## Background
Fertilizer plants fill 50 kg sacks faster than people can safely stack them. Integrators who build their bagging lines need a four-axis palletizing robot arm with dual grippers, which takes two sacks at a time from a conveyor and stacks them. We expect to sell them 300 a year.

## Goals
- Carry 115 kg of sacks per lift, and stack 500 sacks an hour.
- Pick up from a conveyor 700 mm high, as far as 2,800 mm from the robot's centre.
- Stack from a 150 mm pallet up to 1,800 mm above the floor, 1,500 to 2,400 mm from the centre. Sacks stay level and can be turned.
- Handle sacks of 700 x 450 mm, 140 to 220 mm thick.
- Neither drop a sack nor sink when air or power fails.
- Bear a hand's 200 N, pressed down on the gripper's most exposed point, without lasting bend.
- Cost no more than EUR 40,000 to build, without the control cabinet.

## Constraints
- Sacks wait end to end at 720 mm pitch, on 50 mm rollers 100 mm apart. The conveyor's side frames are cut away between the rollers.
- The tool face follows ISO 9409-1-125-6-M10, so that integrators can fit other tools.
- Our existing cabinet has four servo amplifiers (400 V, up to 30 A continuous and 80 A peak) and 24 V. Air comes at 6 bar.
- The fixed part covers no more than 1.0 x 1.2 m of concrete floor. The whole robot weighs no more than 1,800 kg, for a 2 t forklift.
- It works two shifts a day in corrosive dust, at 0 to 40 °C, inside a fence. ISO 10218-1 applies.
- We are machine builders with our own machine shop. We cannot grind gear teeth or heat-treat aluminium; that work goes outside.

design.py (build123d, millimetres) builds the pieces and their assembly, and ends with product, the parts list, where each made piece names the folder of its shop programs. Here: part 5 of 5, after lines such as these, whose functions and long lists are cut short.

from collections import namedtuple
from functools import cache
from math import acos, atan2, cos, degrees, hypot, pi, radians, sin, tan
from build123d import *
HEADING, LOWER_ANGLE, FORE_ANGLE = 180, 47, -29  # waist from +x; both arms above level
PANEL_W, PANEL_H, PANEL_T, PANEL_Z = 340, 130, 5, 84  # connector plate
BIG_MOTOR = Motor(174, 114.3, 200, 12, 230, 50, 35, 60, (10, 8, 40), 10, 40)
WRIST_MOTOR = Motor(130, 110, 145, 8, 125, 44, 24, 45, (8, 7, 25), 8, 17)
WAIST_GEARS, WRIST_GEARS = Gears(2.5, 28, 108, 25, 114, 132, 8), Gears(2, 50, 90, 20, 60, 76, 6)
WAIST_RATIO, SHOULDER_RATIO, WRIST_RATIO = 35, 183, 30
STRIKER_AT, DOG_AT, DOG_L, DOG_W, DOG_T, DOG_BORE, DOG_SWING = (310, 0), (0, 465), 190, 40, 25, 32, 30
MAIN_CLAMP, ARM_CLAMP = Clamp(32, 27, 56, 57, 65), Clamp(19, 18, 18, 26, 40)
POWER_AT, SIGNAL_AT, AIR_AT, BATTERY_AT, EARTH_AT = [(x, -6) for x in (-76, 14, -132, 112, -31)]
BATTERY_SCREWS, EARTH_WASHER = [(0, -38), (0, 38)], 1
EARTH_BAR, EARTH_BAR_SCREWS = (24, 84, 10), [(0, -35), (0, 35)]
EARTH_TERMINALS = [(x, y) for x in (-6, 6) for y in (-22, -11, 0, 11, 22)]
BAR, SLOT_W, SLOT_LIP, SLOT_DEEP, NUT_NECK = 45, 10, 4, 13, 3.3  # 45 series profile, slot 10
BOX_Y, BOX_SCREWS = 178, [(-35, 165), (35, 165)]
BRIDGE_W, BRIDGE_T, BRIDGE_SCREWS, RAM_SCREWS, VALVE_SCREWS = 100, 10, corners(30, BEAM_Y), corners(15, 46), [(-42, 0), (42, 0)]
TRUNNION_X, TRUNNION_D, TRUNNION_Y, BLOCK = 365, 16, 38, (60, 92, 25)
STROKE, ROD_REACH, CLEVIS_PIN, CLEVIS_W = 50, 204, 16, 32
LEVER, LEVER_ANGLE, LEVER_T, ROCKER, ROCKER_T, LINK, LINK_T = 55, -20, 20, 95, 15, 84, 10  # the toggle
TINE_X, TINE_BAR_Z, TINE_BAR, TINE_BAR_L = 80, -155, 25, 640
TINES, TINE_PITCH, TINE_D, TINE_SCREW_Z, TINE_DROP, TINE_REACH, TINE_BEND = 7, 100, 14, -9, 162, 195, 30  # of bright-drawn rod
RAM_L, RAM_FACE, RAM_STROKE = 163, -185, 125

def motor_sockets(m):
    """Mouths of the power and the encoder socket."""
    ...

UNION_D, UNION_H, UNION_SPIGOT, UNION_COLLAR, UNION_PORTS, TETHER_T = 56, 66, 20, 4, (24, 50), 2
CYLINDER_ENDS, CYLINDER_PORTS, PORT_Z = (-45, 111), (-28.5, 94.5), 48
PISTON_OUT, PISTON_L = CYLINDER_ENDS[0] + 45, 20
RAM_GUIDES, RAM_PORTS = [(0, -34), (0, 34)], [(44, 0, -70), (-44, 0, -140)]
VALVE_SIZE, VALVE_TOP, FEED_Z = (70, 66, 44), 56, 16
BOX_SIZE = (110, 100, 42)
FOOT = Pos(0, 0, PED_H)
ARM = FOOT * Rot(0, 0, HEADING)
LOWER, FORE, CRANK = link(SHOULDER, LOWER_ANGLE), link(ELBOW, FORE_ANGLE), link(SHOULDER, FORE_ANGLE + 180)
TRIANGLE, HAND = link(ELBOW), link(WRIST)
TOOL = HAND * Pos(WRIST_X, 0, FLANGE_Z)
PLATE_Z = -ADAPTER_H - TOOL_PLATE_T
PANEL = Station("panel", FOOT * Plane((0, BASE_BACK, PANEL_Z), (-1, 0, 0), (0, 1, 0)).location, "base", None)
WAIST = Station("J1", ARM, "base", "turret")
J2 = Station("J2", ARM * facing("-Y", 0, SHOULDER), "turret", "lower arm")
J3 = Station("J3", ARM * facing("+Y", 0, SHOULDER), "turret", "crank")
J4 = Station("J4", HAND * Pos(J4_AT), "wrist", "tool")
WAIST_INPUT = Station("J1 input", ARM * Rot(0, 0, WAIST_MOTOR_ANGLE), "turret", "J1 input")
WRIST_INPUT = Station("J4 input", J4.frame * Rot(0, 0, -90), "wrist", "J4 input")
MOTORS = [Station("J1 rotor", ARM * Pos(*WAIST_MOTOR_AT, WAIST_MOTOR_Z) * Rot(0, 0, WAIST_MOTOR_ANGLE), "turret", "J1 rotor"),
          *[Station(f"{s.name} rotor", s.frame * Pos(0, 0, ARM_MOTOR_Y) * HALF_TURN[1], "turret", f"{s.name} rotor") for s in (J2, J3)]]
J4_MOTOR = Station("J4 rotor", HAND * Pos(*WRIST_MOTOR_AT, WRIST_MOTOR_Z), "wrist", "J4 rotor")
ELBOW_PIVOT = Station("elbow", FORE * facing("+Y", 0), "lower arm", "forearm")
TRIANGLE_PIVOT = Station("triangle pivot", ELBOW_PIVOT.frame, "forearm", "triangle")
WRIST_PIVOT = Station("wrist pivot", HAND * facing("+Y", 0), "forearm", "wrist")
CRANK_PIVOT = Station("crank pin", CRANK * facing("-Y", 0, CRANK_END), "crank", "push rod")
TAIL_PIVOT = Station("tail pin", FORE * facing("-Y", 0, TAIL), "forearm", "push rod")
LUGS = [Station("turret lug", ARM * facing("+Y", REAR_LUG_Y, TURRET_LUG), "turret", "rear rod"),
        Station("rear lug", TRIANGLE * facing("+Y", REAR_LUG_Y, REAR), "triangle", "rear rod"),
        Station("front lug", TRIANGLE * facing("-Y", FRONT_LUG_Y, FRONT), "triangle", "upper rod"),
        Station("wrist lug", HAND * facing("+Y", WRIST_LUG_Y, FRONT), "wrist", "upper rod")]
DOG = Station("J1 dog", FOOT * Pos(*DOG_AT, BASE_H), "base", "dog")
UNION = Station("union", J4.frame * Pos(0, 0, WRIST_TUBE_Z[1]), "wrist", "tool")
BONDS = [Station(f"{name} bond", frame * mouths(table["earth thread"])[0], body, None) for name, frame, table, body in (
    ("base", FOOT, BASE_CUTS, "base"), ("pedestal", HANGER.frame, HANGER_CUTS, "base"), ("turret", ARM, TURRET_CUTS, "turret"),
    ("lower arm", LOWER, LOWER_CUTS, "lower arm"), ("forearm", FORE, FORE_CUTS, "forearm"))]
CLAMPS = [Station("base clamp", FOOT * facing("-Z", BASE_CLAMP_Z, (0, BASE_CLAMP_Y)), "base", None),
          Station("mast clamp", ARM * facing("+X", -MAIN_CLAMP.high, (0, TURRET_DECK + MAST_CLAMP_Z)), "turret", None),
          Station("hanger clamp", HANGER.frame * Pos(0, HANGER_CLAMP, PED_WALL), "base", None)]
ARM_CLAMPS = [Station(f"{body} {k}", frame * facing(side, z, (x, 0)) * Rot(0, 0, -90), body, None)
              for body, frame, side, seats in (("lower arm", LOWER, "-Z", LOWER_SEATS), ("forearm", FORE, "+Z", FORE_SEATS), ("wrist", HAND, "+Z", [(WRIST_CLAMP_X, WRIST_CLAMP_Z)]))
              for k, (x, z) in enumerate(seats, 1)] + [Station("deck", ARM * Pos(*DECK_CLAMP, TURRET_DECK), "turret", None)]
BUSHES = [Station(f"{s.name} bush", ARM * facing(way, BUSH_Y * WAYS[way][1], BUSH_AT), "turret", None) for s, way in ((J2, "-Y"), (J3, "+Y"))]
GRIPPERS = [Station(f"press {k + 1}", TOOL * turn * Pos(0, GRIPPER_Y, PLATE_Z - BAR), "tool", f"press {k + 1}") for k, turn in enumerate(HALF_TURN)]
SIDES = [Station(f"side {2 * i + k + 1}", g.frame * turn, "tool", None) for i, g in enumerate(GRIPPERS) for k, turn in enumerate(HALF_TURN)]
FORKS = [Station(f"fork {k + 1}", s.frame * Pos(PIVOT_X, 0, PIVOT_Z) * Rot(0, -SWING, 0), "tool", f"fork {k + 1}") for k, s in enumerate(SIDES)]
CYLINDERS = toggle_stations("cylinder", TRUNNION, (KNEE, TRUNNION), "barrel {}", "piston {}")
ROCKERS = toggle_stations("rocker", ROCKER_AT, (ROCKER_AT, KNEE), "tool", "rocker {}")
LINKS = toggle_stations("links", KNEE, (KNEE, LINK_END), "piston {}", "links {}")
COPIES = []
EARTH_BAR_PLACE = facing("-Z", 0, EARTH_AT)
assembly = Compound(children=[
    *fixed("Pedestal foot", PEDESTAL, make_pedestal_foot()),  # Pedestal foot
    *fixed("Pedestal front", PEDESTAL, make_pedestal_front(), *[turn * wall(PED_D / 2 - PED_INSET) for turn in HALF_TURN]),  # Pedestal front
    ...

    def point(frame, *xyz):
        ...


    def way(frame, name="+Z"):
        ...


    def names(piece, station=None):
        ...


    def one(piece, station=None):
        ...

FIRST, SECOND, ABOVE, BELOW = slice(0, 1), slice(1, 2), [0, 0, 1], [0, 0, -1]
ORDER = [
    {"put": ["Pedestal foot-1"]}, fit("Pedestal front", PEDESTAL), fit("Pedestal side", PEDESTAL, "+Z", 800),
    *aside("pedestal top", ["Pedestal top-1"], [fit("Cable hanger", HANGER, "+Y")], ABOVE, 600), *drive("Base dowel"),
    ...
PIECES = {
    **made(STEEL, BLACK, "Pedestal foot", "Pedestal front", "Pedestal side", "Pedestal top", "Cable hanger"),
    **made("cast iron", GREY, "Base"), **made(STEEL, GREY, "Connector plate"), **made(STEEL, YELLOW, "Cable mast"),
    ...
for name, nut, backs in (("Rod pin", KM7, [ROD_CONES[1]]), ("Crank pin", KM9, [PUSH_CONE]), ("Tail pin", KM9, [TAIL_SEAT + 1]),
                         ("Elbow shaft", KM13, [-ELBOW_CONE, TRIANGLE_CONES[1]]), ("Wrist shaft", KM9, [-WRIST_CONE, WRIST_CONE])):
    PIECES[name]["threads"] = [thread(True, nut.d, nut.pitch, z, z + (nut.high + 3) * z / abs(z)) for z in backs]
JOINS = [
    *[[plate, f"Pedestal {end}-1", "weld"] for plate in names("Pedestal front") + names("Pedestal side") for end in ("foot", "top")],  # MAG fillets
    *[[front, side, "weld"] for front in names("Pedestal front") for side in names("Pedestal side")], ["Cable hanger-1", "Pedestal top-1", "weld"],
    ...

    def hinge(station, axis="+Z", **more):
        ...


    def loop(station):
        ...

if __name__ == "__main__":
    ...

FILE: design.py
    # J2 and J3 reach all of their ranges, but not in every combination: the controller keeps the arms 36 to 152 degrees apart
    JOINTS = [
        hinge(WAIST, range=[270 - HEADING - 185, 270 - HEADING + 185]),
        hinge(J2, "-Z", range=[LOWER_ANGLE - 134, LOWER_ANGLE + 10]),
        hinge(J3, range=[FORE_ANGLE - 12, FORE_ANGLE + 128], after={"J2": 15}),
        hinge(J4, range=[-360, 360]),
        *[hinge(s) for s in (ELBOW_PIVOT, CRANK_PIVOT, TRIANGLE_PIVOT, WRIST_PIVOT, LUGS[0], LUGS[2], WAIST_INPUT, WRIST_INPUT, *MOTORS, J4_MOTOR)],
        *[{**hinge(c, "+Y"), "name": f"trunnion {k + 1}", "on": "tool", "moves": c.fixed} for k, c in enumerate(CYLINDERS)],
        *[hinge(c, "+X", type="slide", range=[0, STROKE]) for c in CYLINDERS],
        *[hinge(s, "+Y") for s in FORKS + LINKS],
        *[{**hinge(s, "+Y"), "name": r.name, "moves": r.moving} for s, r in zip(LINKS, ROCKERS)],
        hinge(DOG, range=[-DOG_SWING, DOG_SWING]),
        *[hinge(g, "-Z", type="slide", range=[0, RAM_STROKE]) for g in GRIPPERS],
    ]

    def grip(forks, press):
        return {**{c.name: forks for c in CYLINDERS}, **{g.name: press for g in GRIPPERS}}

    # ---- Wiring
    # Rails, all from the controller: 3 x 400 V from one servo amplifier an axis (J1 to J3: 30 A, 80 peak; J4: 6 A, 18 peak);
    # 24 V, 1 A from one brake output an axis; 5 V, 0.2 A to each encoder; 24 V, 1 A to the tool, each fused in the controller; air at 6 bar. The battery box gives 6 V.
    # Power socket: the heavy pins 3n-2 to 3n reach the motor of axis n, and the light pins 11+2n and 12+2n its brake. The earth contact 25 mates first; one of its two
    # terminals takes the earth of J4, and the other feeds the earth bar, from which J1 to J3, base, pedestal, turret and both arms have a wire each.
    # Motor plugs: U, V and W on 1, 2 and 4, the earth on the shell's contact 3, the brake on 5 and 6.
    # Signal socket: pins 6n-5 to 6n reach the encoder of axis n; pins 25 to 29 reach the junction box through the rotary union, and from it the two valve
    # blocks, whose nodes read their pressure switches and the reed switches of the locked forks. The stop circuit in the controller cuts the amplifiers and drops the brakes.
    # The clamps on hanger and mast are closed with J1 at mid-travel: the metre between them twists 185 degrees each way.

    PHASES, BRAKE, EARTH = [("U", 1, "black"), ("V", 2, "brown"), ("W", 4, "grey")], [("BRAKE+", 5, "white"), ("BRAKE-", 6, "blue")], "green-yellow"
    ENCODER_CORES = [("5V", "red"), ("0V", "black"), ("DATA+", "green"), ("DATA-", "yellow"), ("BAT+", "pink"), ("BAT-", "grey")]
    BUS_CORES = [("SCREEN", "grey", 0), ("+24V", "red", 1), ("0V", "black", 1), ("CAN-H", "white", 0.05), ("CAN-L", "blue", 0.05)]
    AXES = [(n, station, WRIST_MOTOR if station is J4_MOTOR else BIG_MOTOR) for n, station in enumerate([*MOTORS, J4_MOTOR], 1)]

    def end(on, by, frame, at, out, **more):
        return {"on": on, "by": by, "at": point(frame, *at), "out": way(frame, out), **more}

    def tied(*via):
        return {"via": list(via), "cover": "ties"}

    def sleeved(*via):
        return {"via": list(via), "cover": "sleeve"}

    def hold(copy, frame, at, along):
        return {"by": copy, "at": point(frame, *at), "along": way(frame, along)}

    def led(frame, *points):
        return [point(frame, *p) for p in points]

    def axis_ends(n, station, m):
        power, encoder = motor_sockets(m)
        plug = {"exit": way(station.frame, "+Y") if n in (1, 4) else BELOW, "fitted_in_place": True, "keyed": f"coded insert J{n}"}
        return {f"motor{n}": end(one(f"{'Wrist' if n == 4 else 'Axis'} motor housing", station), f"M{m.socket} 6", station.frame, power, "+X", **plug),
                f"encoder{n}": end(one(f"{'Wrist' if n == 4 else 'Axis'} motor cap", station), "M12 8", station.frame, encoder, "+X", **plug)}

    def motor_cores(n, amps):
        """Net, pin of the power socket, pin of the motor's plug, colour and current."""
        return [[f"J{n} {net}", str(first + k), str(pin), colour, load] for table, first, load in ((PHASES, 3 * n - 2, amps), (BRAKE, 11 + 2 * n, 1)) for k, (net, pin, colour) in enumerate(table)]

    def motor_wires(n):
        """Single cores, which bear the twist at the waist."""
        return [*[[net, f"power.{a}", f"motor{n}.{b}", f"{10 if load > 1 else 0.5} mm2 flex PTFE 600 V {colour}", load] for net, a, b, colour, load in motor_cores(n, 30)],
                ["PE", f"earth.{n + 1}", f"motor{n}.3", f"10 mm2 flex PTFE 600 V {EARTH}"]]

    def encoder_cable(n):
        return {"kind": "6x0.25 screened robot cable", "d": 6.1, "from": "signal", "to": f"encoder{n}",
                "cores": [[f"J{n} {net}", str(6 * n - 5 + k), str(k + 1), colour, 0.2 if k < 2 else 0.01] for k, (net, colour) in enumerate(ENCODER_CORES)]}

    def bus(first_pin=1):
        return {"kind": "5x0.5 screened torsion robot cable", "d": 6.7, "cores": [[net, str(first_pin + k), str(k + 1), colour, amps] for k, (net, colour, amps) in enumerate(BUS_CORES)]}

    def hose(d, colour="yellow"):
        return {"kind": f"{colour} PU hose {d}x{d - 2}", "d": d}

    def line(name, cable, first, second, length, points=()):
        """A harness of one cable or hose."""
        return {"name": name, "ends": {"a": first, "b": second}, "runs": [["a", length, *points, "b"]], "cables": [{**cable, "from": "a", "to": "b"}]}

    BOX_NEAR, BOX_FAR, FEED = BOX_Y - BOX_SIZE[1] / 2, BOX_Y + BOX_SIZE[1] / 2, PLATE_Z - BAR + BRIDGE_T + FEED_Z

    def gripper_lines(k, g):
        valve, face, top, feed = one("Valve block", g), VALVE_SIZE[1] / 2, BRIDGE_T + VALVE_TOP, BRIDGE_T + FEED_Z
        lines = []
        for s, name, cable, plug, lengths in ((1, "Valve air", hose(8), "fitting", (330, 470)), (-1, "Valve bus", bus(), "M12 5", (300, 395))):
            angled = {"exit": ABOVE} if k == 0 and plug != "fitting" else {}
            source = end("Junction box-1", plug, TOOL, *[((-42 if angled else 12, BOX_FAR, FEED), "+Y"), ((-42 * s, BOX_NEAR, FEED), "-Y")][k], keyed=f"label {k + 1}", **angled)
            slack = [(-42 * s, -40, -12)] if k else [(-40, 238, 90), (-31, 277, 140), (-22, 316, 90)] if angled else [(10, 285, 3), (8, 314, 38), (15, 277, 74), (23, 241, 38), (21, 272, 3)]
            lines.append(line(f"{name} {k + 1}", cable, source, end(valve, plug, g.frame, (20 * s, -face, feed), "-Y", keyed="male insert", **angled),
                              lengths[k], led(TOOL * Pos(0, 0, FEED), *slack)))
        for (x, _, z), length in zip(RAM_PORTS, (240, 315)):
            s = x / abs(x)
            lines.append(line(f"Press hose {k + 1}{'AB'[s < 0]}", hose(6), end(valve, "fitting", g.frame, (18 * s, 0, top), "+Z"),
                              end(one("Press cylinder", g), "fitting", g.frame, (x, 0, z), "+Z"), length, led(g.frame, (44 * s, 0, top + 34), (70 * s, 0, top - 6), (64 * s, 0, 0))))
        for s, side, c in zip((1, -1), SIDES[2 * k:2 * k + 2], CYLINDERS[2 * k:2 * k + 2]):
            barrel = one("Fork cylinder", c)
            for port, x, start, high, length in zip("AB", CYLINDER_PORTS, (18, -18), (115, 135), (415, 615)):
                lines.append(line(f"Fork {c.name} hose {port}", hose(6), end(valve, "fitting", side.frame, (start, 22, top), "+Z"), end(barrel, "fitting", c.frame, (x, 0, PORT_Z), "+Z"),
                                  length, led(side.frame, (start + 50, 22, high), (TRUNNION_X + x - 90, 6, high - 25))))
            lines.append(line(f"Fork {c.name} switch", {"kind": "2x0.14 cable", "d": 3, "cores": [["+24V", "1", "1", "brown", 0.01], [f"{c.name} shut", "2", "4", "blue", 0.01]]},
                              end(barrel, "lead", c.frame, (PISTON_OUT + STROKE + PISTON_L / 2, 18 * s, 30.5), "+Z"), end(valve, "M8 4", g.frame, (12 * s, face, feed), "+Y", keyed=c.name),
                              565, led(g.frame, (380 * s, 28, 50), (130 * s, 90, 70), (60 * s, 118, 58), (20 * s, 105, 38))))
        return lines

    HARNESSES = [{
        "name": "Arm", "after": "Tool plate screw-1",
        "ends": {"power": end("Connector plate-1", "heavy-duty 25", PANEL.frame, (*POWER_AT, PANEL_T - 16), "-Z", drawn="Power socket-1", fitted_in_place=True, amps=40, mm2=10),
                 "signal": end("Connector plate-1", "heavy-duty 40", PANEL.frame, (*SIGNAL_AT, PANEL_T - 16), "-Z", drawn="Signal socket-1", fitted_in_place=True, amps=10),
                 "air": end("Air inlet-1", "fitting", PANEL.frame, (*AIR_AT, PANEL_T - 22), "-Z"),
                 "battery": end("Battery box-1", "lead", PANEL.frame, (*BATTERY_AT, PANEL_T - 10), "-Z"),
                 "earth": end("Earth bar-1", "ferrule", PANEL.frame * EARTH_BAR_PLACE, (0, 0, EARTH_BAR[2]), "+Z",
                              pins={str(k): point(PANEL.frame * EARTH_BAR_PLACE, *spot, EARTH_BAR[2]) for k, spot in enumerate(EARTH_TERMINALS[1:], 2)}),
                 **{b.name: end(one("Earth screw", b), "ring M6", b.frame, (0, 0, EARTH_WASHER), out, row=way(b.frame)) for b, out in zip(BONDS, ("-Y", "-Y", "+X", "+X", "+X"))},
                 **{name: plug for axis in AXES for name, plug in axis_ends(*axis).items()},
                 "tool": end("Rotary union case-1", "M12 5", UNION.frame, (UNION_D / 2 + 4, 0, UNION_PORTS[1]), "+X", exit=way(HAND, "+Y"), keyed="male insert", fitted_in_place=True),
                 "tool air": end("Rotary union case-1", "fitting", UNION.frame, (UNION_D / 2 + 4, 0, UNION_PORTS[0]), "+X")},
        "holds": {**{name: hold(one("Harness clamp", c), c.frame, (0, 0, MAIN_CLAMP.high), "+Y") for name, c in zip(("base", "mast", "hanger"), CLAMPS)},
                  **{f"cheek{n}": hold(one("Cable grommet", bush), bush.frame, (0, 0, -8), "+Z") for n, bush in zip((2, 3), BUSHES)},
                  **{c.name: hold(one("Arm clamp", c), c.frame, (0, 0, ARM_CLAMP.high), "+Y") for c in ARM_CLAMPS}},
        "runs": [tied("power", 255, *led(FOOT, (65, 400, 55)), "base"), tied("signal", 245, *led(FOOT, (-25, 410, 100)), "base"), ["air", 275, *led(FOOT, (100, 390, 45)), "base"],
                 ["battery", 230, *led(FOOT, (-115, 440, 90), (-75, 410, 100), (-32, 440, 95)), "signal"],
                 tied("earth", 245, *led(FOOT, (25, 410, 100)), "base"),
                 ["base", 295, *led(FOOT, (15, 365, 55), (25, 385, 85)), "base bond"],
                 tied("base", 1090, *led(FOOT, (0, 215, 20), (0, 195, -80), (0, 205, -350), (0, 200, -580), (0, 100, -675), (0, 10, -620)), "hanger"),
                 ["hanger", 260, *led(FOOT, (20, -5, -480), (35, -10, -410), (28, -45, -400)), "pedestal bond"],
                 ["hanger", 1010, *led(FOOT, (0, 0, -200), (0, 0, 200)), "mast"],
                 sleeved("mast", 640, *led(ARM, (25, -15, 545), (120, -80, 585), (130, -210, 580), (75, -315, 580)), "motor1"),
                 ["mast", 625, *led(ARM, (15, -15, 575), (100, -80, 627), (110, -200, 627), (55, -285, 627)), "encoder1"],
                 sleeved("mast", 410, *led(ARM, (20, -35, 510), (105, -90, 470), (148, -165, 402)), "cheek2"),
                 sleeved("mast", 340, *led(ARM, (30, -20, 490), (90, -50, 465), (115, -20, 402)), "deck"), sleeved("deck", 200, "cheek3"),
                 ["deck", 105, *led(ARM, (108, 102, 382)), "turret bond"],
                 *[run for n, s in ((2, -1), (3, 1)) for run in (
                     sleeved(f"cheek{n}", 415, *led(ARM, (170, 380 * s, 410), (230, 475 * s, 480)), f"motor{n}"),
                     [f"cheek{n}", 460, *led(ARM, (175, 410 * s, 405), (255, 520 * s, 500)), f"encoder{n}"])],
                 ["mast", 905, *led(ARM, (30, -5, 545), (180, -17, 605), (390, -17, 650)), *led(LOWER, (220, -10, -60)), "lower arm 1"],
                 ["lower arm 1", 165, *led(LOWER, (435, 5, -80), (455, 28, -72), (430, 38, -65)), "lower arm bond"],
                 tied("lower arm 1", 395, "lower arm 2"),
                 ["lower arm 2", 925, *led(LOWER, (1020, 0, -55), (1135, 0, -85)), *led(FORE, (200, 0, 85)), "forearm 1"],
                 ["forearm 1", 195, *led(FORE, (400, 12, 135), (425, 12, 100), (405, 4, 75)), "forearm bond"],
                 tied("forearm 1", 574, "forearm 2"),
                 ["forearm 2", 595, *led(FORE, (1120, 0, 20), (1290, 0, 48)), *led(HAND, (90, 0, 45)), "wrist 1"],
                 ["wrist 1", 315, *led(HAND, (222, -22, 62), (262, -42, 92), (330, -30, 100), (362, -65, 97)), "motor4"],
                 ["wrist 1", 305, *led(HAND, (220, -15, 68), (262, -25, 108), (340, -50, 145)), "encoder4"],
                 ["wrist 1", 190, *led(HAND, (222, 22, 56), (258, 62, 66), (295, 60, 66)), "tool"],
                 ["wrist 1", 250, *led(HAND, (222, 22, 42), (262, 56, 40), (305, 56, 40), (322, 28, 40)), "tool air"]],
        "wires": [*[wire for n in (1, 2, 3) for wire in motor_wires(n)],
                  *[["PE", f"earth.{k}", f"{b.name}.1", f"{size} mm2 flex {EARTH}"] for k, (b, size) in enumerate(zip(BONDS, (10, 10, 10, 2.5, 2.5)), 5)]],
        "cables": [*[encoder_cable(n) for n, _, _ in AXES],
                   {"kind": "6x1 screened robot cable 600 V", "d": 9, "from": "power", "to": "motor4", "cores": [*motor_cores(4, 6), ["PE", "25", "3", EARTH, 0]]},
                   {**bus(25), "from": "signal", "to": "tool"}, {**hose(8, "black"), "from": "air", "to": "tool air"},
                   {"kind": "8x0.14 cable", "d": 5, "from": "battery", "to": "signal",
                    "cores": [[f"J{n} BAT{pole}", str(2 * n - 1 + k), str(6 * n - 1 + k), colour, 0.01]
                              for n, pair in enumerate((("white", "brown"), ("green", "yellow"), ("pink", "grey"), ("red", "blue")), 1) for k, (pole, colour) in enumerate(zip("+-", pair))]}]},
        line("Tool bus", bus(), end("Rotary union rotor-1", "lead", UNION.frame, (-5, 0, -UNION_SPIGOT), "-Z"),
             end("Junction box-1", "M12 5", TOOL, (-20, BOX_Y - 25, PLATE_Z - BOX_SIZE[2]), "-Z", exit=way(TOOL, "-Y"), keyed="male insert", fitted_in_place=True),
             470, led(TOOL, (-4, 0, PLATE_Z + 8), (-8, 25, -175), (-18, 75, -180))),
        line("Tool air", hose(8, "black"), end("Rotary union rotor-1", "lead", UNION.frame, (5, 0, -UNION_SPIGOT), "-Z"),
             end("Junction box-1", "fitting", TOOL, (24, BOX_NEAR, FEED - 12), "-Y"), 455, led(TOOL, (4, 0, PLATE_Z + 8), (10, 22, -160), (22, 70, -160))), {
        "name": "Earth link", "after": "Earth bar screw-1",
        "ends": {"socket": end("Power socket-1", "ferrule", PANEL.frame, (POWER_AT[0], POWER_AT[1] + 37, PANEL_T - 16), "-Z"),
                 "bar": end("Earth bar-1", "ferrule", PANEL.frame * EARTH_BAR_PLACE, (*EARTH_TERMINALS[0], EARTH_BAR[2]), "+Z")},
        "runs": [{"via": ["socket", 95, *led(PANEL.frame, (-70, 34, -50), (-42, 26, -50)), "bar"], "dressed": True}],
        "wires": [["PE", "socket.1", "bar.1", f"10 mm2 flex 600 V {EARTH}"]]},
        *[harness for k, g in enumerate(GRIPPERS) for harness in gripper_lines(k, g)]]

    product = {
        "name": "Four-axis palletizing robot with twin sack gripper",
        "yearly": 300,
        "pieces": PIECES,
        "bodies": {body: [c.name for c in COPIES if c.body == body] for body in dict.fromkeys(c.body for c in COPIES)},
        "joins": JOINS,
        "joints": JOINTS,
        "loops": [loop(TAIL_PIVOT), loop(LUGS[1]), loop(LUGS[3]),
                  *[{"between": [r.moving, r.fixed], "at": point(r.frame), "axis": way(r.frame, "+Y")} for r in ROCKERS],
                  *[{"between": [s.moving, f.moving], "at": point(s.frame, LINK, 0, 0), "axis": way(s.frame, "+Y")} for s, f in zip(LINKS, FORKS)]],
        "followers": [{"joint": DOG.name, "between": ["Stop dog-1", "Stop sleeve-1"], "pushed": True}],
        "stops": [*[{"joint": DOG.name, "at": s * DOG_SWING, "between": ["Stop dog-1", head]} for s, head in zip((-1, 1), names("Dog stop screw"))],
                  *[{"joint": c.name, "at": end, "between": [one("Fork cylinder rod", c), one("Fork cylinder", c)]} for c in CYLINDERS for end in (0, STROKE)],
                  *[{"joint": g.name, "at": end, "between": [one("Press ram", g), one("Press cylinder", g)]} for g in GRIPPERS for end in (0, RAM_STROKE)]],
        "couples": [
            {"follows": "J1 input", "drive": "J1", "ratio": WAIST_RATIO, "between": ["Waist reducer input-1", "Waist reducer carrier-1"], "unit": True},
            {"follows": "J1 rotor", "drive": "J1 input", "ratio": -WAIST_GEARS.wheel / WAIST_GEARS.pinion, "between": ["Waist pinion-1", "Waist gear-1"]},
            {"follows": "J2 rotor", "drive": "J2", "ratio": -SHOULDER_RATIO, "between": ["Arm reducer input-1", "Arm reducer carrier-1"], "unit": True},
            {"follows": "J3 rotor", "drive": "J3", "ratio": SHOULDER_RATIO, "between": ["Arm reducer input-2", "Arm reducer carrier-2"], "unit": True},
            {"follows": "J4 input", "drive": "J4", "ratio": -WRIST_RATIO, "between": ["Wrist reducer input-1", "Wrist reducer carrier-1"], "unit": True},
            {"follows": "J4 rotor", "drive": "J4 input", "ratio": -WRIST_GEARS.wheel / WRIST_GEARS.pinion, "between": ["Wrist pinion-1", "Wrist gear-1"]}],
        "drives": [  # motor torque x ratio x 0.8, or the reducer's limit. The parallelograms leave each drive only its own link's lever:
            # with the payload and that link level, J2 holds 5050 N m and J3 3390. At 1.4 N m/A the fastest motor, J3 at 4270 rpm, has 360 V of back EMF;
            # J2 lifts that load at full speed on 25 A
            {"joint": "J1", "by": ["Axis motor stator-1", "Axis motor rotor-1"], "rated": 4400, "peak": 11000, "speed": 145, "brake": True},
            {"joint": "J2", "by": ["Axis motor stator-2", "Axis motor rotor-2"], "rated": 6140, "peak": 16000, "speed": 130, "brake": True},
            {"joint": "J3", "by": ["Axis motor stator-3", "Axis motor rotor-3"], "rated": 6140, "peak": 16000, "speed": 140, "brake": True},
            {"joint": "J4", "by": ["Wrist motor stator-1", "Wrist motor rotor-1"], "rated": 345, "peak": 1000, "speed": 420, "brake": True},
            *[{"joint": c.name, "by": [one("Fork cylinder", c), one("Fork cylinder rod", c)], "rated": 990, "peak": 1170, "speed": 200} for c in CYLINDERS],
            *[{"joint": g.name, "by": [one("Press cylinder", g), one("Press ram", g)], "rated": 400, "peak": 480, "speed": 300} for g in GRIPPERS]],  # at 5 and at 6 bar
        "tools": [{"on": "Tool flange-1", "at": point(TOOL), "payload_kg": 115}],  # with the 90 kg gripper, the 205 kg at the flange that the drives are sized for
        "order": ORDER,
        "show": [{"move": {"J1": 104, "J2": -4, "J3": 4, "J4": -104}, "seconds": 1.1},
                 {"move": {"J2": 4, "J3": 9}, "seconds": 0.5},
                 {"move": grip(STROKE, 70), "seconds": 0.4},
                 {"move": {"J2": -30, "J3": -16}, "seconds": 0.7},
                 {"move": {"J1": 190, "J4": -190}, "seconds": 1.5},
                 {"move": {"J2": -18, "J3": 30}, "seconds": 0.7},
                 {"move": grip(0, 0), "seconds": 0.4},
                 {"move": {"J1": 0, "J2": 0, "J3": 0, "J4": 0}, "seconds": 1.8}],
        "harnesses": HARNESSES,
        "stands": False,  # bolted down, and guarded by the fence of its cell
        "mounted": ["Pedestal foot-1", *names("Floor anchor")],
        "spec": {"grams": 1100000 + 400000 + 90000,
                 "loads": [{"on": "Tine-4", "newtons": 200, "way": way(FORKS[0].frame, "-Z"),  # a hand on the tip of one tine
                            "at": point(FORKS[0].frame, TINE_X - TINE_REACH + 10, 0, TINE_BAR_Z - TINE_DROP)}]},
    }
